**Kick-off: palletizing cobot arm on its cabinet**

Small food packers still stack cartons by hand at the end of the line. They can't find people for it, and they have no room for a fenced cell. We will sell them, through packaging-machine dealers, a robot arm with a gripper on a cabinet. It fills one pallet while the other is changed.

**What it must do**
- Carry 30 kg, gripper included, at a reach of 2,030 mm. Cartons weigh up to 22 kg.
- Handle two reference cartons, 370 x 480 x 295 and 380 x 560 x 400 mm high, four to a layer and close together, in stacks up to 1.8 m high with the pallet.
- Place six cartons a minute.
- Work beside people without a fence, to ISO 10218 and ISO/TS 15066.

**What it must fit**
- Euro pallets, 800 x 1,200 x 144 mm (EN 13698-1), one on each side, brought from the front by pallet truck.
- The customer's infeed belt, which arrives from behind and can be set from 1.25 to 1.35 m high.
- Tools to ISO 9409-1-50-4-M6.
- One 230 V, 16 A socket and air at 6 bar. Average draw in typical work: 307 W.
- A floor space of 3.8 m across and 2.6 m deep, less infeed and mains cord.
- A mass of 700 kg at most, without pallets, so that a customer's own truck can place it.
- Halls from 0 to 45 °C. The arm must be tight to IP54, with no cable or hose along its outside to catch a sleeve.

**How we make it**
We build machines in small batches: 200 stations a year, at a works cost of 30,000 euros each. The tooling budget is 60,000 euros for the whole product, and two fitters assemble each station.

---

## The far left corner sets the arm

The arm turns about J1, 245 mm right of the cabinet's middle and 415 mm behind its front. J2, the shoulder, lies 1,530 mm above the floor. J1's offset makes the left pallet the harder one.

With the smaller carton in the lowest, farthest place, the wrist is 1,554 mm out and 701 mm below J2: √(1,554² + 701²) = 1,705 mm. Upper arm and forearm give 985 + 925 = 1,910 mm. The 120 mm from wrist to tool face completes the 2,030 mm. The larger carton on top of a 1.8 m stack needs 1,700 mm.

| Choice | Taken | Alternative, and why it loses |
|---|---|---|
| Pallets | 1,200 mm side front to back | Turned across, the far carton needs 1,936 mm, and the station grows from 3.4 to 4.2 m |
| Axes | Five: J1, J2, J3, J5, J6 | A forearm roll (J4) adds a complete drive, but cartons stay level; the cost aim rules it out |
| Grip | Vacuum from above | Side jaws need room between cartons |
| Weight of the arm | Spring at J2 | The drive alone would need 1,120 N m lasting, and it gives 780 |

## What each axis needs and gets

Rated torque is about motor torque x ratio x 0.7; for J2, 7 x 160 x 0.7 = 784 N m. J1 is rated lower.

| Axis | Need | Rated / peak |
|---|---|---|
| J1 | Payload at full stretch, 112 kg m², to 100°/s in 0.4 s: 490 N m, plus the links | 520 / 1,140 N m |
| J2 | Payload 30 x 9.81 x 2.03 = 597 N m; with links an estimated 1,120; less the spring, 710 | 780 / 1,140 N m |
| J3 | Payload 30 x 9.81 x 1.045 = 308 N m; links about 100 by estimate | 470 / 840 N m |
| J5 | With the tool down, the load hangs under the axis; J1 at full speed swings it out with 77 N m by estimate | 87 / 200 N m |
| J6 | Large carton, 0.84 kg m², to 360°/s in 0.2 s: 26 N m | 25 / 70 N m |

The upper arm is a tube of 140 mm with a 6 mm wall at its slim end. J2's peak and the spring together bend it with 1,140 + 410 = 1,550 N m. Clear of the screw holes that gives 1,550,000 / 81,200 = 19 MPa, so there stiffness matters more than strength. At the root joint's sixteen countersunk holes the notches govern: their fatigue stress has to be worked out for sand-cast A356, and the wall thickened if it is too high. The load hangs 171 mm to the side of J5's crossed roller bearing and tilts it with 30 x 9.81 x 0.171 = 50 N m. On the long adapter it also hangs about 0.54 m below the axis, so J1's ramp of 4.36 rad/s² adds 30 x 4.36 x 1.57 x 0.54 = 111 N m by estimate, 161 in all. The supplier must confirm the bearings, which are made to order.

## A spring that the torque sensor doesn't feel

A 40 mm crank stands still with the shoulder. As the arm sinks, a link and a crosshead pull a rod through a 165 N/mm die spring inside the upper arm. With the arm level the spring is compressed by 62 mm: 10.3 kN x 0.04 m = 410 N m. At the end of the range, 125° from upright, it is compressed by 84 mm, or 21% of its free length, and pulls 13.9 kN.

Without a fence the arm must feel a touch, so every joint gets a torque sensor. The crank therefore runs in its own bearing in the arm root, and the spring's pull goes round the sensor. If the spring breaks, the brake's 9 x 160 = 1,440 N m hold the arm's 1,120 at rest, but leave only 320 to stop it from speed. J2's brake must be sized to stop the full load without the spring, which adds mass; its torque and its room in the joint have to be worked out. The gear's 1,140 is for the peaks of every cycle; in a rare stop such gears bear about twice that, which the supplier must confirm.

## One joint in four sizes

Each joint is built alike: torque sensor, crossed roller bearing, strain wave gear, frameless motor, brake, two encoders and drive board around a hollow shaft. J1 and J2 share a size. Fitters build and test J2 to J6 on the bench as cartridges, which go into their links whole. Gears, motors, bearings, brakes, encoders, controller and pick conveyor are bought.

## The gripper's mass comes off the carton

The gripper takes an estimated 5.4 kg with its adapter, which leaves 24.6 kg for the carton. Its 35 mm body is pocketed down to ribs. Eighteen cups, each sealing a 50 mm circle at 60 kPa, hold 18 x 118 = 2,120 N against 216 N of carton. The surplus is for leaky card.

## Materials and processes for 200 a year

| Pieces | Material | Process | What it asks of the shape |
|---|---|---|---|
| Seven arm links | A356 | Sand casting, milled seats | Walls of 5 to 7 mm; openings that hold the cores |
| Joint housings, rear flanges, base | 6061-T6 | Turning | Steps reached from the two ends |
| Torque sensors, rotor shafts | 42CrMo4 | Turning, then milling or grinding | Ground seats kept short |
| Caps, forearm cover | PA12 | Nylon powder printing | No draft needed |
| Gripper body | 6061-T6 | Milling | 9 mm pocket corners |
| Plinth and frame | S235 | Sawn tube and cut plate, welded | Arm's seat milled after welding |
| Cabinet skin | DC01, 2 mm | Laser cutting, folding | Few bends |

Seven die-casting tools would not fit the tooling budget, and milling the hollow links from solid would cost too much in each station. Sand patterns avoid both, but quotes must still show that they keep within the two limits.

## Cabinet and floor

Hollow tube keeps the cabinet light. Four 80 mm columns carry the arm's plate; 1,550 N m across their 225 mm spacing puts 3.4 kN on each. Floor anchors, not ballast, keep the cabinet in register with the pallet bays. The pick conveyor's rollers run 1,296 mm above the floor, inside the belt's range.

## Lines through the middle of the arm

The lines run inside the arm, through the hollow joints. The fullest way is the 18 mm bore of the crank's shaft at J2. J5 draws 10 A at its rating; J6 and the tool draw 7 A. One shared feed would put 17 A through a plug for 15 A, so each has its own. Lip seals close the turning gaps, O-rings the light ring and the four caps along the arm, and a foam ring the forearm cover.

## Assembly and service

1. Weld the frame, mill the arm's seat, coat, then fit controller and deck.
2. Build J1 onto the shoulder, close it with the base and bolt this to the frame.
3. Fit J2, arm root, crank and spring; preload the spring with the arm near upright.
4. Add upper arm, J3, forearm, J5, wrist and J6, threading the lines before each face closes.
5. Fit gripper, caps and panels; anchor the rails; test the stop circuit.

To change the spring, hang the arm near upright in a hoist, unplug the lines behind the root cap, take out sixteen screws and draw the upper arm off.

## Check against the brief

The model doesn't have the scanners, J2's stronger brake and the sprung side guide yet, and they hold up its release.

| Target | Verdict |
|---|---|
| Reach 2,030 mm | Met: 985 + 925 + 120 = 2,030 mm |
| 30 kg | To be tested; J2 has 70 N m in hand by estimate. With the tool level, J5's rating holds 30 kg only to 87 / 294 = 0.296 m from its axis, 176 mm beyond the tool face |
| 22 kg cartons | To be tested; 24.6 kg left by estimate |
| Reference cartons, 1.8 m stack | Reach met: 1,705 of 1,910 mm at worst. Close layers missed: the lane leaves 3 mm each side, as much as the planned gap, so neighbours can overlap by 3 mm; a sprung side guide must hold cartons to one side; its force and travel have to be worked out, then tested |
| Six a minute | To be tested; J1's longest swing, about 120°, takes 1.2 s plus ramps |
| ISO 10218, ISO/TS 15066 | Missed at full speed: at the far left place the large carton's outer corner is √(1.76² + 0.56²) = 1.85 m from J1, and 1.75 rad/s x 1.85 m = 3.2 m/s is no harmless touch. Laser scanners must slow the arm when people come near; distances and rate to be worked out, then tested |
| Pallets, belt, tool face | Belt and tool face met: rollers at 1,296 mm, face cut to the standard. Pallets fit with 20 mm on each side: the left beam's earthing bolt sits in its front end, as on its side its head would leave only 10 mm in the bay. Entry by truck is to be tested |
| 230 V, 16 A | Lasting load met: (48 V x 60 A + 24 V x 2 A) / 0.9 = 3.3 kW of 3.7 kW, if the controller loses a tenth and corrects its power factor, which its data sheet must show; peaks to be tested |
| Air at 6 bar | To be tested |
| 307 W | To be tested; the spring spares J2 holding current |
| Floor space | Met: 3.40 x 2.34 m |
| 700 kg | To be weighed; estimate 608 kg |
| 0 to 45 °C, IP54 | To be tested |
| No lines along the arm | Met from base to gripper: the gripper's cable runs inside the flange's bore, beside the air tube and sealed in with it, as a loop outside could catch a sleeve |
| 30,000 euros | Not costed; five axes, sand castings and printed caps serve it. Works cost, tooling against its 60,000 euros and the two fitters' hours for each station have to be worked out before release |

Weak spots, of which the first two stay open:
- At the far left place the upper arm clears the duct cover by an estimated 1,530 + 11 - 76 - 1,340 = 125 mm: J2's height and the arm's rise, less half its depth and the cover's height. An arm takes 120 mm, so only 5 mm are in hand, before the cups squeeze and the arm sags; the gap has to be measured under load, and the adapter lengthened if it falls short. A 24 mm gripper adapter would leave 21 mm, which can crush a hand, so the adapter is 185 mm long. Cartons under 285 mm high need a longer one still, and a limit, still to be set in the controller, must keep the arm off the deck. J5 turns only 140° either way, as the gripper on its long adapter would strike the forearm if it were folded right back.
- All five motors at their rating would draw at least 103 A, and the supply gives 60 A lasting and 120 A for three seconds. The controller must cap their sum; what that costs in cartons a minute has to be worked out.
- The flat panels have plain 2 mm edges, which are deburred before coating.

design.py (build123d, millimetres) builds the pieces and their assembly, and ends with product, the parts list, where each made piece names the folder of its shop programs. Its other words: bodies: what moves as one, the first standing still; joins: how the copies of a body hold; joints: a tree, each at 0 in the pose drawn; loops: pins that close a linkage; couples: gears, screws, belts and cables; springs: their two ends; cables: drawn only; order: each copy with the way it comes from, and how far; show: about six seconds of the product at work; stands: false if it is held, hung or bolted down; mounted: what a wall, door or bench holds; yearly: how many are made in a year; spec: the ratings, loads, sizes and flows of such a product; drives: what moves each axis; tools: tool points with their payload; unit: two parts of one bought reducer or screw; tolerances: datums, sizes and fits that matter, by piece. Part 1 of 5:

FILE: design.py
"""Five-axis palletizing cobot, 30 kg at 2,030 mm, with vacuum gripper, on the cabinet of a two-pallet station."""

import functools
import math
from types import SimpleNamespace

from build123d import *


# ---------------------------------------------------------------- axes
BASE_X, BASE_Y, MOUNT_Z = 245, 415, 1140
SHOULDER_HEIGHT, UPPER_ARM, FOREARM, WRIST_OFFSET, FLANGE_DROP = 390, 985, 925, 310, 120
J1_POSE, J2_POSE, J3_POSE, J2_RANGE = 202, 19.5, 93, 125
J5_POSE = 180 - J2_POSE - J3_POSE  # the tool points down

# Each link has x along it and y along the level axes. The output faces of the joints lie at:
J1_FACE, J2_FACE, J3_FACE, J5_FACE, J6_FACE = -159, -106, -109, -156, 72
SEAM = 1  # the gap between two links that turn
PILOT_PLAY, REGISTER_PLAY = 0.05, 0.15  # the second is for the wide, milled seats of the links
LEAD_IN = 0.5

# ---------------------------------------------------------------- links
WALL, WRIST_WALL = 6, 5
BASE_D, BASE_H = 228, 230
BASE_BORE, BASE_RECESS, BASE_LEDGE, BASE_COVER_T, BASE_COVER_PCD = 164, 11, (140, 8), 3, 152
SOCKET_M, SOCKET_L, PLUG_M, PLUG_L = 63, 12, 50, 80  # the base's connector
FOOT_PCD, FOOT_M, FOOT_BOLTS, FOOT_DOWEL, DOWEL_DEPTH, DOWEL_SLOT = 200, 12, 6, 8, 12, 6

BALL_X = 10  # centre of the shoulder's ball top
SHOULDER_SEAM = -116
SHOULDER_BARREL = ((108, SHOULDER_SEAM), (108, -85), (107.5, -52), (98, 0))  # radius, y
SHOULDER_FLOOR, SHOULDER_WEB = 14, 20
RING_TILT, RING_TURN, RING_HEIGHT = 23, 30, 78
RING_D, RING_TOP_D, RING_H, RING_BORE, RING_PCD, TOP_CAP_D = 165, 158, 8, 140, 149, 112

ROOT_BARREL = ((108, SHOULDER_SEAM - SEAM), (111, -140), (106, -168), (90, -190))
ROOT_NECK = ((20, -180, -30, 96), (60, -182, -22, 92), (100, -182, -21, 85), (140, -179, -27, 77), (172, -175, -35, 70))  # x, y0, y1, half width
ROOT_CREASE = (127, 4, 1)  # x, half width and depth of the line round the neck
HOOD_R = SHOULDER_BARREL[0][0] + 3
ROOT_FLANGE, ROOT_GRIP, ROOT_HAUNCH_D = -125.5, 9.5, 204
TUBE_ROWS = ((172, -175, -35, 70), (260, -177, -34, 71), (360, -185, -36, 74), (470, -198, -42, 77), (570, -212, -51, 79),
             (670, -231, -65, 80), (755, -256, -85, 79), (825, -287, -116, 76), (880, -320, -152, 72))

ELBOW_BARREL = ((85, -110), (85, -155), (84, -240), (78, -310), (62, -362))
ELBOW_NECK = ((-105, -320, -152, 72), (-80, -333, -158, 73), (-50, -343, -163, 73), (-10, -346, -168, 70))
ELBOW_FACET = (-325, 71, 12)  # y, height and slope of the flat on each side

# from the inside of the bend (x0, y0) to its outside (x1, y1), half width
FOREARM_ROWS = ((85, J3_FACE, -85, J3_FACE, 85), (86, -99, -84, -50, 84), (89, -91, -79, 15, 82), (94, -85, -54, 62, 81), (102, -82, 0, 80, 81),
                (120, -81, 75, 81, 81), (170, -80, 80, 80), (260, -76, 76, 76), (360, -71, 71, 71), (470, -64, 64, 64), (580, -57, 57, 57),
                (695, -49, 49, 49), (810, -42, 42, 42))
FLUTE_ROWS, FLUTE_D, FLUTE_ANGLE = ((65, 82), (100, 81), (130, 82), (160, 80), (190, 77), (220, 78)), 24, 51  # x and radius of the crease on each side of the cover's tail
FOREARM_FLANGE, FOREARM_GRIP, FOREARM_HATCH = 14, 12, 124
COVER_Y, COVER_SLOPE, COVER_END = 34, 15, 162
COVER_SCREWS = ((62, 38), (62, -38), (120, 0))
COVER_DECK, COVER_GASKET, COVER_GAP = 8, (122, 135, 3), 2  # the foam ring (bore, diameter, thickness) is squeezed by a third

WRIST_BARREL = ((54, -155), (54, -83), (57, -30), (58, 20), (54, 62))
WRIST_NECK = ((-115, -45, 45, 45), (-90, -53, 46, 46), (-60, -68, 47, 48), (-15, -76, 48, 50))
WRIST_FACET = (30, 55, 3)
DRUM_ROWS = ((44, -366, -254, 56), (0, -365, -253, 55), (-50, -359, -247, 50), (-98, -351, -261, 45))
DRUM_STUB = ((54, J5_FACE), (53, -210), (51, -255), (45, -310))

# spigots between the castings: place of the shoulder, diameter, play, bore, length, and the cross screws
# The arm comes apart at root and coupling. With the arm level a screw of the root takes 2 kN of shear at most, one of the coupling 0.6 kN at the peak of J5.
ROOT_SPIGOT = SimpleNamespace(x=172, y=-105, d=126, play=PILOT_PLAY, bore=100, length=48, m=8, screw=20, head=69.2, row=22, angles=[22.5 * k for k in range(16)])
ELBOW_SPIGOT = SimpleNamespace(x=880, y=-226, d=124, play=REGISTER_PLAY, bore=98, length=35, m=8, screw=25, head=72, row=17, angles=(68, 90, 112, 248, 270, 292))
WRIST_SPIGOT = SimpleNamespace(x=810, y=0, d=72, play=REGISTER_PLAY, bore=52, length=28, m=5, screw=16, head=44, row=11, angles=(0, 50, 90, 130, 230, 270, 310))
COUPLING = SimpleNamespace(d=90, play=PILOT_PLAY, bore=44, length=22, grip=5, m=6, screw=20, head=53.3, row=11, angles=range(0, 360, 45))

# round caps: outline (radius, height), and, the bore that they close and their screws
ROOT_CAP = SimpleNamespace(dome=((90, 0), (80, 7), (50, 13), (0, 15)), bore=154, pcd=165, m=4, count=4)
ELBOW_CAP = SimpleNamespace(dome=((62, 0), (52, 16), (30, 25), (0, 27)), bore=94, pcd=106, m=4, count=4)
WRIST_CAP = SimpleNamespace(dome=((54, 0), (46, 21), (28, 32), (0, 35)), bore=80, pcd=92, m=4, count=3)
DRUM_CAP = SimpleNamespace(dome=((45, 0), (40, 16), (25, 24), (0, 26)), bore=64, pcd=74, m=4, count=3)
CAP_WALL, CAP_SPIGOT, CAP_SEAT, CAP_PLAY, O_RING, GROOVE = 3, 7, 3, 0.4, 2.5, (-5.2, -1.8)
CAP_LEDGE, CAP_THREAD = 14, 7  # the casting's rim behind a cap, deep enough for blind threads

# ---------------------------------------------------------------- joints
# z runs from the output face into the joint. The motor side comes in two frames.
LARGE = SimpleNamespace(name="large", journal=50, race_d=65, race_w=7, seal_d=58, shaft_bore=42, cam_seat=48, shoulder=54, rotor_seat=58, collar=62,
                        hub_seat=48, disc_seat=46, tube_d=40, tube_press=0.08, hub_press=0.06, tube_bore=36, brake_d=92, brake_w=18, brake_pcd=82, m=4, brake_screw=20, disc_d=62,
                        board_d=112, board_hole=44, post_pcd=103, lead_r=51, lead_d=6, motor_plug=51, power_r=42, plug_r=42, bus_y=15, brake_nm=9, race="61810")
SMALL = SimpleNamespace(name="small", journal=25, race_d=37, race_w=7, seal_d=32, shaft_bore=20, cam_seat=24, shoulder=27.5, rotor_seat=30, collar=33,
                        hub_seat=24, disc_seat=23, tube_d=18, tube_press=0.05, hub_press=0.05, tube_bore=15, brake_d=54, brake_w=13, brake_pcd=46, m=3, brake_screw=16, disc_d=34,
                        board_d=74, board_hole=20, post_pcd=63, lead_r=25, lead_d=4, motor_plug=32, power_r=22, plug_r=27, bus_y=9.5, brake_nm=1.5, race="61805")
RECESS, GEAR_WALL, REAR_FLANGE, REAR_SPIGOT, SHAFT_SEAL, DIAPHRAGM_T = 3, 13, 8, 2, 4, 1.5
TUBE_STEP, TUBE_PLAY, BUSH_LIP = 1, 0.04, 0.6
SHIM_ROOM, END_PLAY = 1, 0.03  # behind the rotor's rear bearing
TERMINAL, GAUGE_LEAD, GAUGE_WAY = (3.5, 3, 2), 1.6, (5, 4)  # the way past the crank's bearing: width, depth
READER, READER_ANGLE, DISC, AIR_GAP, PCB = 3, 300, 4, 0.5, 1.6
STAGE_Y = 40  # the row of transistors on the large drive board
BRIDGE_L, BRIDGE_W, BRIDGE_ARCH, BRIDGE_GRIP, BRIDGE_M, BRIDGE_SCREW = 90, 12, 20, 25, 3, 30
HEAT_PAD, PAD_SQUEEZE = (60, BRIDGE_W, 2), 0.4


def joint_size(winding_d=None, **sizes):
    """A joint's sizes, with the depth of each station behind its output face. A stator with a narrower front winding (winding_d) is seated by its stack."""
    s = SimpleNamespace(winding_d=winding_d, **sizes)
    s.bearing_end = s.sensor_t + s.bearing_w
    s.gear_end = s.gear_start + s.cup_l
    s.wall_end = s.gear_end + GEAR_WALL
    s.stator_start = s.wall_end + 1
    s.rotor_start = s.stator_start + (s.stator_l - s.stack) / 2
    s.stator_seat = s.rotor_start if winding_d else s.stator_start
    s.housing_end = s.stator_start + s.stator_l + REAR_SPIGOT + 1
    s.brake_start = s.housing_end + REAR_FLANGE
    s.brake_end = s.brake_start + s.frame.brake_w
    s.disc_start = s.brake_end + READER + AIR_GAP
    s.ring_start = s.disc_start + DISC + 2
    s.board = s.ring_start + DISC + AIR_GAP + READER
    return s


S45 = joint_size(name="45", frame=LARGE, ratio=160, sensor_d=151, sensor_t=14, hub_d=80, window_r=49, window_w=14, beam=12, dowel=6, link_bore=108,
                 out_pcd=136, out_m=8, out_n=12, out_l=45, bearing_bore=120, split=152, bearing_d=198, bearing_w=26,
                 case_pcd=182, case_m=8, case_n=12, case_l=55, gear_start=18, cup_d=116, cup_l=53, boss_t=10, flex_pcd=60, flex_m=10, flex_n=8, flex_l=25,
                 spline_d=155, spline_w=19, spline_pcd=140, spline_m=8, spline_n=8, spline_l=30, rim_d=204, rim_end=54, body_d=167, body_end=93,
                 motor_d=146, stator_d=132, winding_d=124, stator_l=39, stack=25, rotor_d=98)
S40 = joint_size(name="40", frame=LARGE, ratio=160, sensor_d=124, sensor_t=14, hub_d=70, window_r=39.5, window_w=7, beam=10, dowel=6, link_bore=78,
                 out_pcd=108, out_m=8, out_n=12, out_l=45, bearing_bore=92, split=128, bearing_d=164, bearing_w=22,
                 case_pcd=153, case_m=6, case_n=12, case_l=45, gear_start=38, cup_d=103, cup_l=48, boss_t=10, flex_pcd=56, flex_m=8, flex_n=10, flex_l=45,
                 spline_d=135, spline_w=17, spline_pcd=124, spline_m=6, spline_n=12, spline_l=25, rim_d=170, rim_end=46, body_d=143, body_end=103,
                 motor_d=129, stator_d=115, stator_l=39, stack=25, rotor_d=80)
S25 = joint_size(name="25", frame=SMALL, ratio=100, sensor_d=77, sensor_t=10, hub_d=42, window_r=24, window_w=5, beam=5, dowel=4, link_bore=44,
                 out_pcd=66, out_m=5, out_n=8, out_l=25, bearing_bore=56, split=79, bearing_d=102, bearing_w=14,
                 case_pcd=94, case_m=4, case_n=8, case_l=70, gear_start=26, cup_d=65, cup_l=32, boss_t=7, flex_pcd=31, flex_m=6, flex_n=8, flex_l=30,
                 spline_d=85, spline_w=10, spline_pcd=76, spline_m=4, spline_n=8, spline_l=16, rim_d=108, rim_end=73, body_d=82, body_end=85,
                 motor_d=81, stator_d=68, stator_l=32, stack=20, rotor_d=44)
S20 = joint_size(name="20", frame=SMALL, ratio=50, sensor_d=68, sensor_t=9, hub_d=36, window_r=21, window_w=5, beam=4, dowel=4, link_bore=38,
                 out_pcd=59, out_m=4, out_n=8, out_l=25, bearing_bore=50, split=69, bearing_d=94, bearing_w=12,
                 case_pcd=86, case_m=4, case_n=8, case_l=25, gear_start=23, cup_d=52, cup_l=28, boss_t=5, flex_pcd=28, flex_m=4, flex_n=8, flex_l=25,
                 spline_d=70, spline_w=7, spline_pcd=62, spline_m=3, spline_n=8, spline_l=12, rim_d=104, rim_end=28, body_d=76, body_end=62,
                 motor_d=75, stator_d=58, stator_l=28, stack=16, rotor_d=38)
SIZES = (S45, S40, S25, S20)
BRIDGE_H = S45.board - S45.brake_start - HEAT_PAD[2] + PAD_SQUEEZE

# ---------------------------------------------------------------- gravity compensator of J2
CRANK, CRANK_T, CRANK_PIN, LINK, LINK_T, LINK_W, SPRING_Y = 40, 17, 20, 270, 15, 14, -135
CRANK_D, CRANK_WEB, CRANK_HUB, CRANK_HOLLOW, CRANK_SHOULDER = 102, 11, 42, 78, 3
CRANK_RACE, CRANK_CLIP = (90, 115, 13), (87.6, 95, 1.4)  # ball bearing 61818 and its retaining ring: bore, diameter, width
BIG_END, PIN_SLEEVE = (24, 32, 16), 20  # needle bearing NK 24/16, greased from behind the root cap, and the length of its inner ring
PIN_FILLET, PIN_SPACER = 1.5, (21, 26, 1.5)  # the root of the crank's pin, and the ring that keeps the inner ring off it
SMALL_END, EYE_WALL, CLEVIS_SLOT = (20, 24, 15), 7, 16  # it rocks 8.5 degrees, so it has a dry fibre bush: 47 MPa at 14 kN, of the 140 that it bears in motion
ANCHOR_Y, ANCHOR_T, ANCHOR_W, ANCHOR_SEAT, ANCHOR_PAD = 74, 15, 52, -130, 16
ANCHOR_FOOT, ANCHOR_EAR, ANCHOR_FILLET, ANCHOR_BOLT = 108, 20, 6, 46
ANCHOR_SHAFT_D, ANCHOR_SHAFT_BORE, ANCHOR_HEX, HEX_PRESS, RACE_PRESS, EYE_PRESS = 32, 18, 27, 0.06, 0.02, 0.04
SEAT_D, SEAT_T, SEAT_PCD = 124, 10, 113
GUIDE_SEAT, GUIDE_D, GUIDE_L, GUIDE_END, GUIDE_NOSE = 54, 62, 134, 8, 16
CLEVIS_BUSH, ROD_BUSH, SPRING_SLEEVE = (45, 50, 50), (20, 23, 20), (20, 36, 200)  # bore, diameter, length
# Flat wire as ISO 10243, extra heavy: 410 N m with the arm level. The lowest carton takes 15% of its length (long life), the end of the range 21% of the 25% allowed.
SPRING_D, SPRING_BORE, SPRING_FREE, SPRING_FITTED, SPRING_RATE = 63, 38, 405, 383, 165
ROD_D, ROD_M, CLEVIS_D, CLEVIS_NOSE, CLEVIS_FORK, CLEVIS_BACK, CLEVIS_PIN_L, PIN_PRESS, SPRING_CAP_T = 20, 16, 45, 16, 20, 43, 36, 0.03, 10
CRANK_Y = SPRING_Y + PIN_SLEEVE / 2
CRANK_PIN_L, CLIP_Z = PIN_SPACER[2] + PIN_SLEEVE - 0.5, CRANK_SHOULDER + CRANK_RACE[2]
RACE_FLOOR = CRANK_Y + CRANK_SHOULDER - J2_FACE


def clevis_x(lean):
    return CRANK * math.cos(math.radians(lean)) + math.sqrt(LINK**2 - (CRANK * math.sin(math.radians(lean))) ** 2)


ROD_X = clevis_x(J2_POSE)
SEAT_X = ROOT_SPIGOT.x + ROOT_SPIGOT.length
SPRING_X = SEAT_X + SEAT_T + GUIDE_L

# ---------------------------------------------------------------- tool flange and gripper
FLANGE_D, FLANGE_BODY_H, FLANGE_FLOOR, FLANGE_ROOM, FLANGE_PCD, FLANGE_PLATE_T = 90, 34, 8, 69, 79, 9
ISO_PCD, ISO_M, ISO_PIN, ISO_RECESS, ISO_PILOT = 50, 6, 6, 31.5, 63  # ISO 9409-1-50-4-M6
TOOL_FACE = J6_FACE - FLANGE_DROP
TOOL_BOARD_D, TOOL_BOARD_PCD, TOOL_SPACER, AIR_WAY = 60, 45, 15, 18
TOOL_PLUG_R, SOCKET_PLUG_R, SOCKET_ANGLES, SOCKET_Z, SOCKET_BEAD, SPOT_FACE = 14.5, 24, (22.5,), -17, 8.4, (12, 0.5)
TOOL_GAUGE_PLUG, EJECTOR_PLUG = (6.5, 13.5), (9, -21)
TOOL_AIR_X, TOOL_CABLE_X = -2.2, 4.3  # the air tube and the gripper's cable, side by side in the flange's bore
ADAPTER_D, ADAPTER_H, ADAPTER_NECK, ADAPTER_FLANGE = 66, 185, 36, 14  # so long that the upper arm stays 120 off the duct cover
GRIPPER_W, GRIPPER_L, GRIPPER_H, CUP_PLATE_T = 320, 420, 35, 3
GRIPPER_RIM, GRIPPER_RIB, GRIPPER_ROOF, GRIPPER_HUB, POCKET_R, HAND_HOLE = 5, 4, 3, 10, 9, 66
EXHAUST_D, EXHAUST_Z = 10, -26
EJECTOR, EJECTOR_Y, FITTING = (40, 140, 26), 125, (18, 18)
CUP_D, CUP_WAIST, CUP_H, CUP_M, CUP_STEM, CUP_PITCH, CUP_COUNT = 56, 32, 45, 10, 10, (82, 85), (4, 5)
HELD_CARTON = (370, 480, 295)

# ---------------------------------------------------------------- station
# The belt that feeds its pick conveyor is a machine of its own and is left out
CABINET_W, CABINET_L, CORNER, SHEET = 740, 1890, 120, 2
PLINTH_H, FRONT_Z, DECK_Z, DUCT_Z, DUCT_W, CONSOLE_SLOPE = 200, 1112, 1260, 1325, 180, 27
PANEL_GAP, K_FACTOR, K_ROLLED = 0.2, 0.38, 0.5
RISE = math.tan(math.radians(CONSOLE_SLOPE))
DECK_Y, DUCT_Y = (DECK_Z - FRONT_Z) / RISE, (DUCT_Z - FRONT_Z) / RISE  # where the console meets deck and duct
INNER = CABINET_W / 2 - SHEET
DUCT_COVER = (160, 1390, 15)
DUCT_COVER_HOLE, CLINCH_HOLE, WASHER_T = 7, 5.4, 1  # the cover grows 1.4 each way under its washers
SIDE_SLOT, SIDE_PITCH, SIDE_VENT_Y, SIDE_VENTS = (176, 8), (192, 16), 1258, ((1121, 11), (882, 6), (409, 8))  # height and rows of each field
SHORT_SLOT, SHORT_SLOT_Y, SHORT_SLOTS = (20, 8), 860, (7, 6)  # ahead of the top field and the bottom one
VENT_HOLE, VENT_HOLE_PITCH, VENT_HOLE_AT = 6, 32, (815, 1105)  # the top field ends in a row of holes
SIDE_SEAM_Z, FRONT_BEND_R = 1303, 18  # the duct shows above the left panel; the front runs round into its corners
FRONT_COVER, FRONT_COVER_Z, FRONT_HATCH = (460, 870, 20), 652, (390, 830, 20)  # width, height, corner
FRONT_SLOT, FRONT_PITCH, FRONT_VENT_X, FRONT_VENTS = (48, 7), (54, 13), 97, (944, 391)
DOT_D, DOT_PITCH, DOT_COUNT, DOT_Z = 14, (36, 31.5), (3, 18), 700
DOT_BOARD, DOT_POSTS, DOT_STANDOFF, DOT_LINK, DIFFUSER_T, FOAM_TAPE = (110, 580), (98, 270), 12, 30, 3, 1
SCREEN, SCREEN_X, SCREEN_UP, LIGHT_BAR = (350, 205, 6), -30, 155, (335, 22, 3)
SCREEN_HOLE, SCREEN_SCREWS = (310, 170), (330, 150)
LEFT_BEAM, RIGHT_BEAM, RUNNER, BEAM_WALL, BEAM_FRONT = (-715, -485), (395, 545), (-152, 28), 5, 50  # from x to x
CROSS_TUBE, CROSS_WALL, FRONT_BEAM, FLOOR_T = 70, 4, (-452, 333), 5
COLUMN, COLUMN_WALL, COLUMN_X, COLUMN_Y = 80, 4, (95, 320), (275, 555)
TOP_PLATE, TOP_PLATE_X, TOP_PLATE_R, TOP_PLATE_HOLE, FACING, BASE_ROOM = (320, 380, 25), 207, 16, 150, 5, BASE_D + 6
POST, POST_WALL, SHORT_POST, POST_Y = 40, 5, 900, (146, 780, 1868)
PANEL_SCREW_Z = (260, 660, 1060)
CONTROLLER, CONTROLLER_AT = (241, 577, 422), (-150, 1150)
FAN, FAN_PITCH, FAN_AT = 120, 105, ((-150, 1050), (150, 1050))
SWITCH_AT, GLAND_AT, SENSOR_GLAND_AT, BREAKER_AT, VALVE_AT = (-200, 800), (-200, 300), (-100, 300), (-40, 800), (180, 400)
STOP_AT, REAR_STOP_AT = (160, 1140), (-280, 1170)  # at the corner of the console, and at the rear, by the left bay
BEARER_T, BEARER_H, BEARER_Z = 5, 70, (1040, 1085)
RELEASE_AT, KEYPAD_AT, KEYPAD, BACKUP_AT, BACKUP = (200, 1075), (200, 980), (66, 100, 14), (160, 800), (110, 90, 84)  # to lift the brakes without drive power
CONVEYOR, CONVEYOR_X, CONVEYOR_RAIL, CONVEYOR_FOOT = (420, 1130, 30), 27, 15, (40, 2)
ROLLER_D, ROLLER_AXLE, ROLLER_Z, ROLLER_PITCH, ROLLERS = 32, 8, 20, 60, 13
PICK_STOP, FENCE_H, FENCE_FLARE, LANE_PLAY, CARTON_SENSOR_AT = 1100, 65, (12, 100), 3, (1200, 1308)
FENCE_X = CONVEYOR_X + CONVEYOR[0] / 2 - CONVEYOR_RAIL
PICK_X, PICK_Z = FENCE_X - LANE_PLAY - HELD_CARTON[0] / 2, DECK_Z + ROLLER_Z + ROLLER_D / 2
ROLLER_Y = [PICK_STOP + 20 + k * ROLLER_PITCH for k in range(ROLLERS)]
MOTOR_ROLLER_AT, DUCT_GROMMET = (ROLLER_Y[ROLLERS // 2], DECK_Z + ROLLER_Z), (5, 8)
FOOT, FOOT_T, FOOT_HOLE = 80, 20, 18
EARTH_M, LUG_L, PANEL_EARTH, FRAME_EARTH, GLAND_M = 6, 20, (60, 700), (100, 1750), 20
CARTON_ROD, CARTON_ROD_Z, CLAMP_X, CLAMP_Y, CLAMP_H = (12, 1125), 1368, -230, (785, 1490), 50
GUIDE_ARM_L, CARTON_ROD_X = 100, FENCE_X - HELD_CARTON[0] - 2 * LANE_PLAY - CARTON_ROD[0] / 2  # the arms slide in the clamps, for cartons 345 to 400 wide
# The bays take Euro pallets (EN 13698-1), close to the plinth and abreast of J1; larger ones further out are beyond the arm
# At the far left place of the first layer the upper arm clears the duct cover by 125 with the held carton; cartons under 285 high need a longer gripper adapter.
PALLET, PALLET_BOARD, PALLET_BLOCK, PALLET_Y, BAY_PLAY = (800, 1200, 144), 22, 145, BASE_Y, 20
PALLET_X = (LEFT_BEAM[0] - BAY_PLAY - PALLET[0] / 2, RIGHT_BEAM[1] + FOOT + BAY_PLAY + PALLET[0] / 2)
PALLET_STOP = (200, 100, 20)
GUIDE_RAIL, GUIDE_T, GUIDE_Y, SENSOR_EYE = (190, 1420, 80), 5, PALLET_Y - 30, 100
GUIDE_X = [x + side * ((PALLET[0] + GUIDE_RAIL[0]) / 2 + BAY_PLAY) for x, side in zip(PALLET_X, (-1, 1))]
SENSOR_Y = [PALLET_Y + side * (PALLET[1] - PALLET_BLOCK) / 2 - SENSOR_EYE - GUIDE_Y for side in (-1, 1)]
CARTON, CARD, CARTON_GAP, STACK_AT = (380, 560, 400), 4, 3, (PALLET_X[0], PALLET_Y)

PITCH = {2.5: 0.45, 3: 0.5, 4: 0.7, 5: 0.8, 6: 1, 8: 1.25, 10: 1.5, 12: 1.75, 16: 2}
CLEARANCE = {2.5: 2.9, 3: 3.4, 4: 4.5, 5: 5.5, 6: 6.6, 8: 9, 10: 11, 12: 13.5, 16: 17}
CAP_HEAD = {2.5: (4.5, 2), 3: (5.5, 2.5), 4: (7, 3), 5: (8.5, 4), 6: (10, 5), 8: (13, 6), 10: (16, 8), 12: (18, 10)}  # diameter, key
BUTTON_HEAD = {3: (5.7, 2), 4: (7.6, 2.5), 5: (9.5, 3), 6: (10.5, 4), 8: (14, 5)}

# ---------------------------------------------------------------- frames
TO_X, TO_MINUS_X, TO_Y, TO_MINUS_Y, FLIP = Rot(0, 90, 0), Rot(0, -90, 0), Rot(-90, 0, 0), Rot(90, 0, 0), Rot(180, 0, 0)  # where z is turned
BASE = Pos(BASE_X, BASE_Y, MOUNT_Z)
SHOULDER = BASE * Pos(0, 0, SHOULDER_HEIGHT) * Rot(0, 0, J1_POSE) * TO_MINUS_X
UPPER = SHOULDER * Rot(0, J2_POSE, 0)
ELBOW = UPPER * Pos(UPPER_ARM, 0, 0)
FORE = ELBOW * Rot(0, J3_POSE, 0)
WRIST = FORE * Pos(FOREARM, 0, 0)
DRUM = WRIST * Rot(0, J5_POSE, 0)

# the joints and seats, each in its link
J1_AT = Pos(J1_FACE, 0, 0) * TO_MINUS_X
J2_AT = Pos(0, J2_FACE, 0) * TO_Y
J3_AT = Pos(0, J3_FACE, 0) * TO_MINUS_Y
J5_AT = Pos(0, J5_FACE, 0) * TO_Y
J6_AT = Pos(J6_FACE, -WRIST_OFFSET, 0) * TO_MINUS_X * Rot(0, 0, -90)
J1_IN_BASE = Pos(0, 0, SHOULDER_HEIGHT + J1_FACE) * FLIP
TOOL = Pos((DRUM * J6_AT).position)
GRIPPER = TOOL * Pos(0, 0, TOOL_FACE - ADAPTER_H)
RING_AT = Pos(BALL_X, 0, 0) * Rot(-RING_TURN, 0, 0) * Rot(0, 0, RING_TILT) * TO_X * Pos(0, 0, RING_HEIGHT)
COVER_AT = Pos(0, COVER_Y, 0) * Rot(0, 0, COVER_SLOPE) * TO_Y
ROOT_CAP.at = Pos(0, ROOT_BARREL[-1][1], 0) * TO_MINUS_Y
ELBOW_CAP.at = Pos(0, ELBOW_BARREL[-1][1], 0) * TO_MINUS_Y
WRIST_CAP.at = Pos(0, WRIST_BARREL[-1][1], 0) * TO_Y
DRUM_CAP.at = Pos(DRUM_ROWS[-1][0], sum(DRUM_ROWS[-1][1:3]) / 2, 0) * TO_MINUS_X
ROOT_SPIGOT.at = Pos(ROOT_SPIGOT.x, ROOT_SPIGOT.y, 0) * TO_X * Rot(0, 0, 90)  # z from the shoulder to the tip, x along the link's y
ELBOW_SPIGOT.at = Pos(ELBOW_SPIGOT.x, ELBOW_SPIGOT.y, 0) * TO_MINUS_X * Rot(0, 0, 90)
WRIST_SPIGOT.at = Pos(WRIST_SPIGOT.x, WRIST_SPIGOT.y, 0) * TO_X * Rot(0, 0, 90)
COUPLING.at = J5_AT * FLIP
DRUM_END = Pos(DRUM_STUB[0][0] + 1, -WRIST_OFFSET, 0) * TO_X
IN_ELBOW, IN_WRIST = Pos(-UPPER_ARM, 0, 0), Pos(-FOREARM, 0, 0)

# the cabinet's panels: z points inward from the outer face, y is the height above the floor
FRONT = Plane((0, 0, 0), x_dir=(-1, 0, 0), z_dir=(0, 1, 0)).location
LEFT = Plane((-CABINET_W / 2, 0, 0), x_dir=(0, 1, 0), z_dir=(1, 0, 0)).location
RIGHT = Plane((CABINET_W / 2, 0, 0), x_dir=(0, -1, 0), z_dir=(-1, 0, 0)).location
REAR = Plane((0, CABINET_L, 0), x_dir=(1, 0, 0), z_dir=(0, -1, 0)).location
DECK = Plane((0, BASE_Y, DECK_Z), x_dir=(0, 1, 0), z_dir=(0, 0, -1)).location
DUCT_X = -INNER + PANEL_GAP + DUCT_W / 2
DUCT = Plane((DUCT_X, 0, DUCT_Z), x_dir=(-1, 0, 0), z_dir=(0, 0, -1)).location
CONSOLE = Pos(0, 0, FRONT_Z) * Rot(CONSOLE_SLOPE, 0, 0)  # z outward, y up the slope
CORNERS = [FRONT * Pos(side * (CABINET_W - CORNER) / 2, DOT_Z, CORNER / 2) * Rot(0, -45 * side, 0) for side in (1, -1)]


# ================================================================ sketches and features that the pieces share
def up(z):
    return Pos(0, 0, z)


def bolt_circle(at, pcd, count, start=None, flip=False):
    """Places on a circle, half a pitch off the x axis unless a start is given. z points out of the work."""
    start = 180 / count if start is None else start
    return [at * Rot(0, 0, start + k * 360 / count) * Pos(pcd / 2, 0, 0) * (FLIP if flip else Pos()) for k in range(count)]


def grid(pitch, count, at=Pos()):
    return [at * Pos((i - (count[0] - 1) / 2) * pitch[0], (j - (count[1] - 1) / 2) * pitch[1]) for i in range(count[0]) for j in range(count[1])]


def half_section(start, outside, inside=(), lead_in=LEAD_IN):
    """The half section of a turned piece from z = start: (diameter, to z) of each step outside and inside, with a lead-in on each edge."""
    def stairs(steps):
        return [(d / 2, z) for (d, end), begin in zip(steps, [start, *(s[1] for s in steps)]) for z in (begin, end)]
    corners = [Vector(p) for p in stairs(outside) + stairs(inside or [(0, outside[-1][1])])[::-1]]
    points = []
    for a, b, c in zip(corners[-1:] + corners, corners, corners[1:] + corners[:1]):
        size = min(lead_in, round(0.4 * min((b - a).length, (c - b).length), 1))
        edge = b.X > 0 and size >= 0.2 and (b - a).cross(c - b).Z > 0
        points += [b + (a - b).normalized() * size, b + (c - b).normalized() * size] if edge else [b]
    with BuildSketch(Plane.XZ) as section:
        Polygon(*points, align=None)
    return section.sketch


def ring_section(d, bore, start, end, lead_in=LEAD_IN):
    return half_section(start, [(d, end)], [(bore, end)] if bore else (), lead_in)


def drill(places, d, depth):
    with Locations(*places):
        Cylinder(d / 2, depth, align=(Align.CENTER, Align.CENTER, Align.MAX), mode=Mode.SUBTRACT)


def tapped_depth(m, engaged):
    return math.ceil(engaged + 2 * PITCH[m])


def tap(places, m, engaged):
    """Blind threads: tapped two pitches past the screw's tip, and drilled three more."""
    depth = tapped_depth(m, engaged)
    drill(places, m, depth)
    drill(places, m - PITCH[m], depth + 3 * PITCH[m])


def rod(at, d, start, end):
    """A cylinder along z of a frame."""
    return Solid.make_cylinder(d / 2, end - start, Plane(at * up(start)))


def cut(*solids):
    for solid in solids:
        add(solid, mode=Mode.SUBTRACT)


def mouth(at, d, z=0):
    """The lead-in of a bore that runs from z along the frame's z."""
    return Solid.make_cone(d / 2 + LEAD_IN, d / 2 - LEAD_IN, 2 * LEAD_IN, Plane(at * up(z)))


def hexagon(across_flats, z=0):
    with BuildSketch(Plane.XY.offset(z)) as sketch:
        RegularPolygon(across_flats / 2, 6, major_radius=False)
    return sketch.sketch


def box_tube(w, h, wall):
    with BuildSketch() as sketch:
        RectangleRounded(w, h, 2 * wall)
        RectangleRounded(w - 2 * wall, h - 2 * wall, wall, mode=Mode.SUBTRACT)
    return sketch.sketch


def allowance(angle, t, r):
    """The flat length of a bend with an inside radius of one thickness, or of a wide one."""
    return math.radians(angle) * (r + t * (K_ROLLED if r > t else K_FACTOR))


def bend_line(apex, angle, t, r=None):
    """Where the bend line lies in the flat, for outer faces that meet at apex."""
    r = r or t
    return apex - (r + t) * math.tan(math.radians(angle / 2)) + allowance(angle, t, r) / 2


def past_bend(apex, angle, t, length, r=None):
    """Where a point of the flange, that far from the apex, lies in the flat."""
    return 2 * bend_line(apex, angle, t, r) - apex + length


def fold(flat, t, bends, r=None):
    """Extrudes a flat and folds it up along lines (x, angle) parallel to y, one on each side of x = 0 at most."""
    def strip(a, b):
        return flat & (Pos((a + b) / 2, 0) * Face.make_rect(abs(b - a), 10000))
    limits, r = [-5000, 5000], r or t
    for x, angle in bends:
        side, half = math.copysign(1, x), allowance(angle, t, r) / 2
        near, far = x - side * half, x + side * half
        limits[side > 0] = near
        zone = strip(near, far).bounding_box()
        edge = Face(Wire.make_polygon([(near, zone.min.Y, 0), (near, zone.max.Y, 0), (near, zone.max.Y, t), (near, zone.min.Y, t)]))
        revolve(edge, Axis((near, 0, r + t), (0, -side, 0)), angle)
        turned = Pos(near, 0, r + t) * Rot(0, -side * angle, 0) * Pos(-far, 0, -r - t)
        extrude((turned * strip(far, side * 5000)).faces(), t, dir=Plane(turned).z_dir)
    extrude(strip(*limits).faces(), t, dir=(0, 0, 1))


# ================================================================ standard parts
def make_cap_screw(m, length):
    head, key = CAP_HEAD[m]
    with BuildPart() as screw:
        revolve(half_section(-length, [(m, 0), (head, m)], lead_in=0), Axis.Z)
        extrude(hexagon(key, m), -0.55 * m, mode=Mode.SUBTRACT)
    return screw.part


def make_button_screw(m, length):
    head, key = BUTTON_HEAD[m]
    with BuildPart() as screw:
        with BuildSketch(Plane.XZ):
            Polygon((0, -length), (m / 2, -length), (m / 2, 0), (head / 2, 0), (head / 2, 0.1 * m), (0.38 * head, 0.36 * m), (0.4 * m, 0.55 * m), (0, 0.55 * m), align=None)
        revolve(axis=Axis.Z)
        extrude(hexagon(key, 0.55 * m), -0.33 * m, mode=Mode.SUBTRACT)
    return screw.part


def make_countersunk_screw(m, length):
    with BuildPart() as screw:
        with BuildSketch(Plane.XZ):
            Polygon((0, -length), (m / 2, -length), (m / 2, -0.62 * m), (1.12 * m, 0), (0, 0), align=None)
        revolve(axis=Axis.Z)
        extrude(hexagon(BUTTON_HEAD[m][1]), -0.44 * m, mode=Mode.SUBTRACT)
    return screw.part


def make_set_screw(m, length):
    with BuildPart() as screw:
        revolve(ring_section(m, 0, -length, 0), Axis.Z)
        extrude(hexagon(m / 2), -m / 2, mode=Mode.SUBTRACT)
    return screw.part


def make_tapping_screw():
    with BuildPart() as screw:
        revolve(half_section(-9.5, [(2.9, 0), (5.5, 2.4)]), Axis.Z)
    return screw.part


def make_dowel(d, length):
    with BuildPart() as pin:
        revolve(ring_section(d, 0, 0, length), Axis.Z)
    return pin.part


def make_preload_nut():
    with BuildPart() as nut:
        extrude(hexagon(24), 14.8)
        revolve(ring_section(22, 0, 14, 19.6), Axis.Z)
        Hole(ROD_M / 2)
    return nut.part


def make_spacer(m, length):
    with BuildPart() as spacer:
        extrude(hexagon(5.5), length)
        add(rod(Pos(), m, -6, 0))
        drill([up(length)], m, 8)
    return spacer.part


def make_clinch_standoff():
    with BuildPart() as standoff:
        revolve(ring_section(4.2, 3, 0, DOT_STANDOFF, 0), Axis.Z)
    return standoff.part


def make_cable_bush(bore, hole, length):
    """Its wall is drawn 15% into the hole."""
    with BuildPart() as bush:
        revolve(half_section(-0.8, [(hole + 1.6, 0), (hole + 0.15 * (hole - bore), length)], [(bore, length)], 0.3), Axis.Z)
    return bush.part


def make_washer(bore, d, t):
    with BuildPart() as washer:
        revolve(ring_section(d, bore, 0, t, 0), Axis.Z)
    return washer.part


def make_nut(m, across_flats, height):
    with BuildPart() as nut:
        extrude(hexagon(across_flats), height)
        Hole(m / 2)
    return nut.part


def make_clinch_nut():
    with BuildPart() as nut:
        revolve(half_section(-0.9, [(CLINCH_HOLE, 0), (7.9, 2)], [(4, 2)], 0), Axis.Z)
    return nut.part


def make_earth_stud():
    with BuildPart() as stud:
        add(rod(Pos(), EARTH_M, 0, 16))
    return stud.part


def make_ring_terminal():
    with BuildPart() as lug:
        with BuildSketch():
            Circle(6)
            Rectangle(LUG_L, 5, align=(Align.MIN, Align.CENTER))
            Circle(3.2, mode=Mode.SUBTRACT)
        extrude(amount=WASHER_T)
        add(rod(up(2.8) * TO_X, 4.8, 10, LUG_L))
    return lug.part


def groove_d(cap):
    return cap.bore - 1.6 * O_RING


def make_o_ring(cap):
    with BuildPart() as ring:
        Torus((groove_d(cap) + O_RING) / 2, O_RING / 2)
    return ring.part


# ================================================================ the pieces of a joint
def out_holes(s, at, z, flip=True):
    return bolt_circle(at * up(z), s.out_pcd, s.out_n, flip=flip)


def dowel_hole(s, at, z, flip=False):
    return bolt_circle(at * up(z), s.out_pcd, 1, 0, flip)


def case_holes(s, at, z, flip=True):
    return bolt_circle(at * up(z), s.case_pcd, s.case_n, flip=flip)


def flex_holes(s, at, z):
    return bolt_circle(at * up(z), s.flex_pcd, s.flex_n, flip=True)


def spline_holes(s, at, z):
    return bolt_circle(at * up(z), s.spline_pcd, s.spline_n, 0, flip=True)


def rear_holes(s, at, z):
    return bolt_circle(at * up(z), (s.motor_d + s.stator_d) / 2, 4, 15)


def brake_holes(f, at, z):
    return bolt_circle(at * up(z), f.brake_pcd, 3, 0)


def post_holes(f, at, z):
    return bolt_circle(at * up(z), f.post_pcd, 3, 30)


def bridge_holes(at, z):
    return grid((BRIDGE_L - BRIDGE_W, 0), (2, 1), at * up(z))


def reader_holes(f, at, z):
    return [at * Rot(0, 0, READER_ANGLE + turn) * Pos(f.disc_d / 2 + 5, 0, z) for turn in (-18, 18)]


def board_plugs(f):
    """Where the plugs stand on a drive board; motor, brake, encoder and reader are on its underside."""
    def polar(r, angle):
        return r * math.cos(math.radians(angle)), r * math.sin(math.radians(angle))
    return SimpleNamespace(power_in=(-f.power_r, 0), power_out=(f.power_r, 0), bus_in=(-f.plug_r, f.bus_y), bus_out=(f.plug_r, f.bus_y), gauges=(0, -f.board_hole / 2 - 5.5),
                           light=(0, -40), motor=(0, f.motor_plug), brake=polar(f.brake_pcd / 2, 256), encoder=polar(f.disc_d / 2 + 7, READER_ANGLE), reader=(f.disc_d / 2 - 2.5, 0))

def make_joint_housing(s):
    """Its rim shows as the band between the double seams of elbow and wrist."""
    f = s.frame
    outside = [(s.rim_d, s.rim_end), (s.body_d - REGISTER_PLAY, s.body_end), (s.motor_d, s.housing_end)]
    inside = [(s.bearing_d, s.bearing_end), (s.spline_d + 1, s.gear_end - s.spline_w), (s.spline_d, s.gear_end), (s.cup_d + 2, s.gear_end + 1),
              (f.seal_d, s.gear_end + 1 + SHAFT_SEAL), (f.seal_d - 2, s.wall_end - f.race_w), (f.race_d, s.wall_end),
              (s.stator_d - 6, s.stator_seat), (s.stator_d, s.housing_end)]
    with BuildPart() as housing:
        revolve(half_section(SEAM, outside, inside), Axis.Z)
        drill(case_holes(s, Pos(), s.bearing_end), CLEARANCE[s.case_m], s.rim_end - s.bearing_end)
        tap(spline_holes(s, Pos(), s.gear_end), s.spline_m, s.spline_l - s.spline_w)
        tap(rear_holes(s, Pos(), s.housing_end), f.m, 16 - REAR_FLANGE)
    return housing.part


def window_arcs(s):
    """Start and end angle of the four windows between the sensor's beams."""
    margin = math.degrees((s.beam + s.window_w) / 2 / s.window_r)
    return [(90 * k + margin, 90 * (k + 1) - margin) for k in range(4)]


def make_torque_sensor(s):
    outside = [(s.sensor_d, s.sensor_t), (s.bearing_bore - PILOT_PLAY, s.sensor_t + 2), (s.hub_d, s.gear_start)]
    with BuildPart() as sensor:
        revolve(half_section(0, outside, [(s.bearing_bore, RECESS), (s.frame.tube_d, s.gear_start)]), Axis.Z)
        with BuildSketch():
            for start, end in window_arcs(s):
                SlotArc(Edge.make_circle(s.window_r, start_angle=start, end_angle=end), s.window_w)
        extrude(amount=s.gear_start, dir=(0, 0, 1), mode=Mode.SUBTRACT)
        drill(out_holes(s, Pos(), 0), CLEARANCE[s.out_m], s.sensor_t)
        drill(dowel_hole(s, Pos(), 0, True), s.dowel, s.sensor_t)
        drill(flex_holes(s, Pos(), 0), CLEARANCE[s.flex_m], s.gear_start)
    return sensor.part


def make_strain_gauge():
    with BuildPart() as gauge:
        Box(4, 3, 0.3, align=(Align.CENTER, Align.CENTER, Align.MAX))
    return gauge.part


def terminal_r(s):
    """The gauges' terminal stands on the hub, at the root of a beam."""
    return s.window_r - (s.window_w + TERMINAL[0]) / 2


def make_gauge_terminal():
    with BuildPart() as terminal:
        Box(*TERMINAL, align=(Align.CENTER, Align.CENTER, Align.MAX))
    return terminal.part


def make_sensor_diaphragm(s):
    """Shuts the sensor's windows against the gear's grease."""
    return make_washer(s.hub_d, s.bearing_bore - REGISTER_PLAY, DIAPHRAGM_T)


def tube_seats(f):
    """The output tube's ground seats: in the sensor, under the seal (50 HRC, plunge ground without lead) and in the encoder's ring."""
    return f.tube_d + f.tube_press, f.tube_d - TUBE_PLAY, f.tube_d - TUBE_STEP - TUBE_PLAY


def make_output_tube(s):
    """Its step sets the air gap of the output encoder."""
    f, end = s.frame, s.board + PCB + 1
    outside = [(f.tube_d + 2, RECESS), *zip(tube_seats(f), (s.gear_start, s.ring_start, end))]
    with BuildPart() as tube:
        revolve(half_section(1, outside, [(f.tube_bore, end)], 0.3), Axis.Z)
    return tube.part


def make_tube_bush(f):
    """Clips into the drive board, where it steadies the tube at the joint's own slow speed."""
    lip, end = f.board_hole + 2 * BUSH_LIP, PCB + BUSH_LIP
    with BuildPart() as bush:
        revolve(half_section(-BUSH_LIP, [(lip, 0), (f.board_hole, PCB), (lip, end)], [(f.tube_d - TUBE_STEP + TUBE_PLAY, end)], 0), Axis.Z)
    return bush.part


def ground_seats(f):
    """The seats of the wave generator, the bearings (k5) and the brake's hub."""
    return f.cam_seat + f.hub_press, f.journal + 0.01, f.hub_seat + f.hub_press


def make_rotor_shaft(s):
    f, end, journal = s.frame, s.disc_start + DISC, s.housing_end - REAR_SPIGOT
    cam_d, journal_d, hub_d = ground_seats(f)
    outside = [(cam_d, s.gear_end), (journal_d, s.wall_end), (f.shoulder, s.rotor_start - 3), (f.collar, s.rotor_start),
               (f.rotor_seat - PILOT_PLAY, s.rotor_start + s.stack), (f.shoulder, journal), (journal_d, s.brake_start + 1),
               (hub_d, s.brake_start + 7), (f.hub_seat - 0.2, s.disc_start), (f.disc_seat - PILOT_PLAY, end)]
    with BuildPart() as shaft:
        revolve(half_section(s.gear_end - s.spline_w, outside, [(f.shaft_bore, end)], 0.3), Axis.Z)
    return shaft.part


def make_rear_flange(s):
    f = s.frame
    with BuildPart() as flange:
        revolve(half_section(-REAR_SPIGOT, [(s.stator_d - PILOT_PLAY, 0), (s.motor_d, REAR_FLANGE)],
                             [(f.race_d, f.race_w + SHIM_ROOM - REAR_SPIGOT), (f.race_d - 5, REAR_FLANGE)]), Axis.Z)
        through = REAR_FLANGE + REAR_SPIGOT
        drill(rear_holes(s, Pos(), REAR_FLANGE), CLEARANCE[f.m], through)
        drill(brake_holes(f, Pos(), REAR_FLANGE), f.m, through)
        drill(post_holes(f, Pos(), REAR_FLANGE), 3, through)
        drill([Pos(0, f.lead_r, REAR_FLANGE)], f.lead_d + 2, through)  # the motor's lead
        if f is LARGE:
            tap(bridge_holes(Pos(0, STAGE_Y), REAR_FLANGE), BRIDGE_M, BRIDGE_SCREW - BRIDGE_GRIP)
    return flange.part


def make_output_bearing_inner(s):
    with BuildPart() as ring:
        revolve(ring_section(s.split - 0.1, s.bearing_bore, 0, s.bearing_w), Axis.Z)
        drill(out_holes(s, Pos(), 0), s.out_m, s.bearing_w)
    return ring.part


def make_output_bearing_outer(s):
    with BuildPart() as ring:
        revolve(ring_section(s.bearing_d, s.split, 0, s.bearing_w), Axis.Z)
        drill(case_holes(s, Pos(), 0), CLEARANCE[s.case_m], s.bearing_w)
    return ring.part


def make_base_bearing_inner(s=S45):
    """J1 is screwed from below: its inner ring is counterbored and its outer ring tapped."""
    with BuildPart() as ring:
        revolve(ring_section(s.split - 0.1, s.bearing_bore, 0, s.bearing_w), Axis.Z)
        drill(out_holes(s, Pos(), 0), CLEARANCE[s.out_m], s.bearing_w)
        drill(out_holes(s, Pos(), s.bearing_w, False), 13.5, s.out_m + 1)
    return ring.part


def make_base_bearing_outer(s=S45):
    with BuildPart() as ring:
        revolve(ring_section(s.bearing_d, s.split, 0, s.bearing_w), Axis.Z)
        drill(case_holes(s, Pos(), 0), s.case_m, s.bearing_w)
    return ring.part


def make_flexspline(s):
    with BuildPart() as cup:
        revolve(half_section(0, [(s.hub_d, 2), (s.cup_d, s.cup_l)], [(s.frame.tube_d, 3), (s.cup_d - 2, s.cup_l)], 0), Axis.Z)
        revolve(ring_section(s.hub_d, s.frame.tube_d, 0, s.boss_t, 0), Axis.Z)
        drill(flex_holes(s, Pos(), 0), s.flex_m, s.boss_t)
    return cup.part


def make_circular_spline(s):
    with BuildPart() as ring:
        revolve(ring_section(s.spline_d, s.cup_d + 0.2, -s.spline_w, 0), Axis.Z)
        drill(spline_holes(s, Pos(), -s.spline_w), CLEARANCE[s.spline_m], s.spline_w)
    return ring.part


def make_wave_generator(s):
    with BuildPart() as cam:
        hub = (s.frame.cam_seat + 6, -s.spline_w)  # it holds the seal of the output tube
        revolve(half_section(-s.spline_w - SHAFT_SEAL, [hub, (s.cup_d - 2.2, 0)], [(s.frame.cam_seat, 0)], 0.3), Axis.Z)
        revolve(ring_section(s.cup_d - 8, round(0.76 * s.cup_d), -s.spline_w, 2 - s.spline_w, 0), Axis.Z, mode=Mode.SUBTRACT)  # the track of its thin ball bearing
    return cam.part


def lip_seal(d, shaft, width):
    """Case, web and a lip that is drawn 0.1 into its shaft."""
    r, lip = d / 2, shaft / 2 - 0.1
    with BuildSketch(Plane.XZ) as section:
        Polygon((lip + 1, 0), (r, 0), (r, width - LEAD_IN), (r - LEAD_IN, width), (r - 1.2, width), (r - 1.2, 1.5), (lip + 1.6, 1.5), (lip + 0.8, width - 1), (lip, width - 1.5), align=None)
    return section.sketch


def make_output_seal(s):
    with BuildPart() as seal:
        revolve(lip_seal(s.bearing_d, s.sensor_d, 3.5), Axis.Z)
    return seal.part


def make_shaft_seal(f):
    with BuildPart() as seal:
        revolve(lip_seal(f.seal_d, f.journal, SHAFT_SEAL), Axis.Z)
    return seal.part


def make_tube_seal(f):
    with BuildPart() as seal:
        revolve(lip_seal(f.cam_seat, f.tube_d, SHAFT_SEAL), Axis.Z)
    return seal.part


def raceway(f, play=0):
    # the row of balls is drawn as a ridge of the inner ring
    return [(f.shoulder + 1.2 + play, 2 - play / 2), (f.shoulder + 4 + play, f.race_w - 2 + play / 2), (f.shoulder + 1.2 + play, f.race_w)]


def make_rotor_bearing_inner(f):
    with BuildPart() as ring:
        revolve(half_section(0, raceway(f), [(f.journal, f.race_w)], 0.3), Axis.Z)
    return ring.part


def make_rotor_bearing_outer(f):
    with BuildPart() as ring:
        revolve(half_section(0, [(f.race_d, f.race_w)], raceway(f, 0.1), 0.3), Axis.Z)
    return ring.part


def make_bearing_shim(f):
    """Picked to leave 0.02 to 0.04 of end play. The wave generator's thrust, 0.5 kN at most out of the cup, goes by it into the rear flange; the housing's shoulder takes the other way."""
    return make_washer(f.race_d - 5, f.race_d - 0.2, SHIM_ROOM - END_PLAY)


def make_stator(s):
    head = (s.stator_l - s.stack) / 2
    winding = [(s.winding_d, head)] if s.winding_d else []  # it lies inside the wall that holds the circular spline's threads
    with BuildPart() as stator:
        revolve(half_section(0, [*winding, (s.stator_d - PILOT_PLAY, s.stator_l)], [(s.rotor_d + 4, head), (s.rotor_d + 1, head + s.stack), (s.rotor_d + 4, s.stator_l)]), Axis.Z)
    return stator.part


def make_rotor(s):
    with BuildPart() as rotor:
        revolve(ring_section(s.rotor_d, s.frame.rotor_seat, 0, s.stack), Axis.Z)
    return rotor.part


def make_brake_body(f):
    with BuildPart() as brake:
        revolve(half_section(0, [(f.brake_d, f.brake_w)], [(f.hub_seat + 8, 2), (f.brake_pcd - 8, 5), (f.hub_seat + 8, f.brake_w)]), Axis.Z)
        drill(brake_holes(f, Pos(), f.brake_w), CLEARANCE[f.m], f.brake_w)
        drill(brake_holes(f, Pos(), f.brake_w), CAP_HEAD[f.m][0] + 0.5, f.m + 1)
        drill(reader_holes(f, Pos(), f.brake_w), 2.5, 7)
        drill([Pos(0, f.lead_r, f.brake_w)], f.lead_d + 2, f.brake_w)
    return brake.part


def make_brake_disc(f):
    with BuildPart() as disc:
        revolve(half_section(1, [(f.hub_seat + 6, 2.2), (f.brake_pcd - 10, 4.8), (f.hub_seat + 6, 7)], [(f.hub_seat, 7)], 0.3), Axis.Z)
    return disc.part


def make_motor_encoder_disc(f):
    with BuildPart() as disc:
        revolve(half_section(0, [(f.disc_d, 1.5), (f.disc_seat + 5, DISC)], [(f.disc_seat, DISC)], 0.3), Axis.Z)
    return disc.part


def make_output_encoder_ring(f):
    with BuildPart() as ring:
        revolve(half_section(0, [(f.tube_d + 6, 2), (f.disc_d, DISC)], [(f.tube_d - TUBE_STEP, DISC)], 0), Axis.Z)
    return ring.part


def make_motor_encoder_reader(f):
    with BuildPart() as reader:
        revolve(Rot(0, 0, READER_ANGLE - 30) * ring_section(f.disc_d + 18, f.hub_seat + 3, 0, READER, 0), Axis.Z, 60)
        drill(reader_holes(f, Pos(), READER), CLEARANCE[2.5], READER)
    return reader.part


def make_output_encoder_reader():
    with BuildPart() as reader:
        Box(6, 10, READER, align=(Align.CENTER, Align.CENTER, Align.MAX))
    return reader.part


def make_drive_board(f):
    with BuildPart() as board:
        revolve(ring_section(f.board_d, f.board_hole, 0, PCB, 0), Axis.Z)
        drill(post_holes(f, Pos(), PCB), 3.2, PCB)
    return board.part


def make_heat_bridge():  # its feet are bedded in thermal paste
    """Stands over the brake, and takes the heat of the large drive board's transistors to the rear flange."""
    with BuildPart() as bridge:
        with BuildSketch():
            Rectangle(BRIDGE_L, BRIDGE_W)
        extrude(amount=BRIDGE_H)
        Box(BRIDGE_L - 2 * BRIDGE_W, BRIDGE_W, 2 * BRIDGE_ARCH, mode=Mode.SUBTRACT)
        with Locations(*bridge_holes(Pos(), BRIDGE_H)):
            CounterBoreHole(CLEARANCE[BRIDGE_M] / 2, (CAP_HEAD[BRIDGE_M][0] + 1) / 2, BRIDGE_H - BRIDGE_GRIP)
    return bridge.part


def make_thermal_pad():  # drawn at its free thickness
    with BuildPart() as pad:
        Box(*HEAT_PAD, align=(Align.CENTER, Align.CENTER, Align.MIN))
    return pad.part


# ================================================================ the bodies that the links are cut from
def duct(rows, wall=0):
    """A smooth solid through upright ovals, each (x, y0, y1, half width) or, slanted, (x0, y0, x1, y1, half width). With a wall: the room inside."""
    ovals = []
    for row in rows:
        x0, y0, x1, y1, half = row if len(row) == 5 else (row[0], row[1], row[0], row[2], row[3])
        a, b = Vector(x0, y0), Vector(x1, y1)
        across = (a - b).normalized() * ((a - b).length / 2 - wall)
        points = [(a + b) / 2 + across * math.cos(k * math.pi / 8) + Vector(0, 0, half - wall) * math.sin(k * math.pi / 8) for k in range(16)]
        ovals.append(Wire([Edge.make_spline(points, periodic=True, parameters=list(range(17)))]))
    return Solid.make_loft(ovals)


def crease(body, x, half, depth):
    """The cutter of a shallow V round a duct."""
    box = (body & Face.make_rect(1000, 1000, Plane.YZ.offset(x))).bounding_box()

    def row(at, grow):
        return at, box.min.Y - grow, box.max.Y + grow, box.max.Z + grow
    return [rod(TO_X, 1000, *sorted((x, end))) - duct((row(x, -depth), row(end, 2 * depth))) for end in (x - half, x + half)]


def barrel(outline, wall=0, seam=1):
    """A smooth solid about y through (radius, y)."""
    points = [(seam * (r - wall), y) for r, y in outline]
    with BuildPart() as body:
        with BuildSketch():
            with BuildLine():
                Spline(points)
                Polyline(points[-1], (0, points[-1][1]), (0, points[0][1]), points[0])
            make_face()
        revolve(axis=Axis.Y)
    return body.part.solid()


def blended(a, b, radius):
    """Two bodies as one, with a fillet where they meet."""
    both = a + b
    return both.solid().fillet(radius, new_edges(a, b, combined=both))


def behind(body, at, z=0):
    """What lies behind a face: under height z of the frame."""
    return (body - rod(at, 3000, z, z + 1500)).solids().sort_by(SortBy.VOLUME)[-1]


def facets(facet, wall=0):
    """The cutters of the flat on each side of a barrel's nose."""
    y, height, slope = facet
    return [rod(Rot(0, turn, 0) * Pos(0, y, height - wall) * Rot(-math.copysign(slope, y), 0, 0), 130, 0, 30) for turn in (0, 180)]


def ball_top(wall=0):
    r = BASE_D / 2 - wall
    with BuildPart() as body:
        with BuildSketch():
            with BuildLine():
                Polyline((BALL_X + r, 0), (J1_FACE, 0), (J1_FACE, r), (BALL_X, r))
                RadiusArc((BALL_X, r), (BALL_X + r, 0), r)
            make_face()
        revolve(axis=Axis.X)
    return body.part.solid()


@functools.cache
def shoulder_skin():
    return blended(ball_top(), barrel(SHOULDER_BARREL, seam=-1), 12)


@functools.cache
def shoulder_room():
    room = behind(behind(ball_top(WALL), J1_AT, -SHOULDER_FLOOR), RING_AT, -RING_H)
    room -= rod(J2_AT, S45.rim_d + 14, -20, S45.rim_end + SHOULDER_WEB)
    return room - Solid.make_box(40, 60, 200, Plane((ANCHOR_SEAT + ANCHOR_PAD - 40, ANCHOR_Y - 7, -100)))  # the pad that the anchor is screwed to


def shoulder_sweep(grow=0):
    """What the shoulder and base take up, seen from the upper arm, as J2 runs through its range."""
    r, face = BASE_D / 2 + 2.5 + grow, ROOT_FLANGE if grow else ROOT_BARREL[0][1]
    rim = HOOD_R + grow
    with BuildPart() as sweep:
        with BuildSketch():
            with BuildLine():
                Polyline((-rim, -64), (-rim, face), (0, face), (0, 0), (-r - BALL_X, 0))
                RadiusArc((-r - BALL_X, 0), (-rim, -64), -r)
            make_face()
        revolve(axis=Axis.Y)
        for side in (1, -1):
            add(rod(Rot(0, 90 + side * (178 - J2_RANGE), 0), 2 * r, 0, 300))
    return sweep.part


@functools.cache
def root_skin():
    hub, neck = barrel(ROOT_BARREL, seam=-1), duct(ROOT_NECK)
    return (hub + (neck - crease(neck, *ROOT_CREASE) - shoulder_sweep()).solids().sort_by(SortBy.VOLUME)[-1]).solid()


@functools.cache
def root_room():
    hub = behind(behind(barrel(ROOT_BARREL, WALL + 1, -1), J2_AT, ROOT_FLANGE - J2_FACE), ROOT_CAP.at, -CAP_LEDGE)
    return hub + behind(duct(ROOT_NECK, WALL + 1) - shoulder_sweep(WALL), ROOT_SPIGOT.at, -WALL)


@functools.cache
def elbow_skin():
    body = blended(barrel(ELBOW_BARREL), duct(ELBOW_NECK), 6)
    return behind(body - facets(ELBOW_FACET), J3_AT * FLIP, -S40.rim_end)
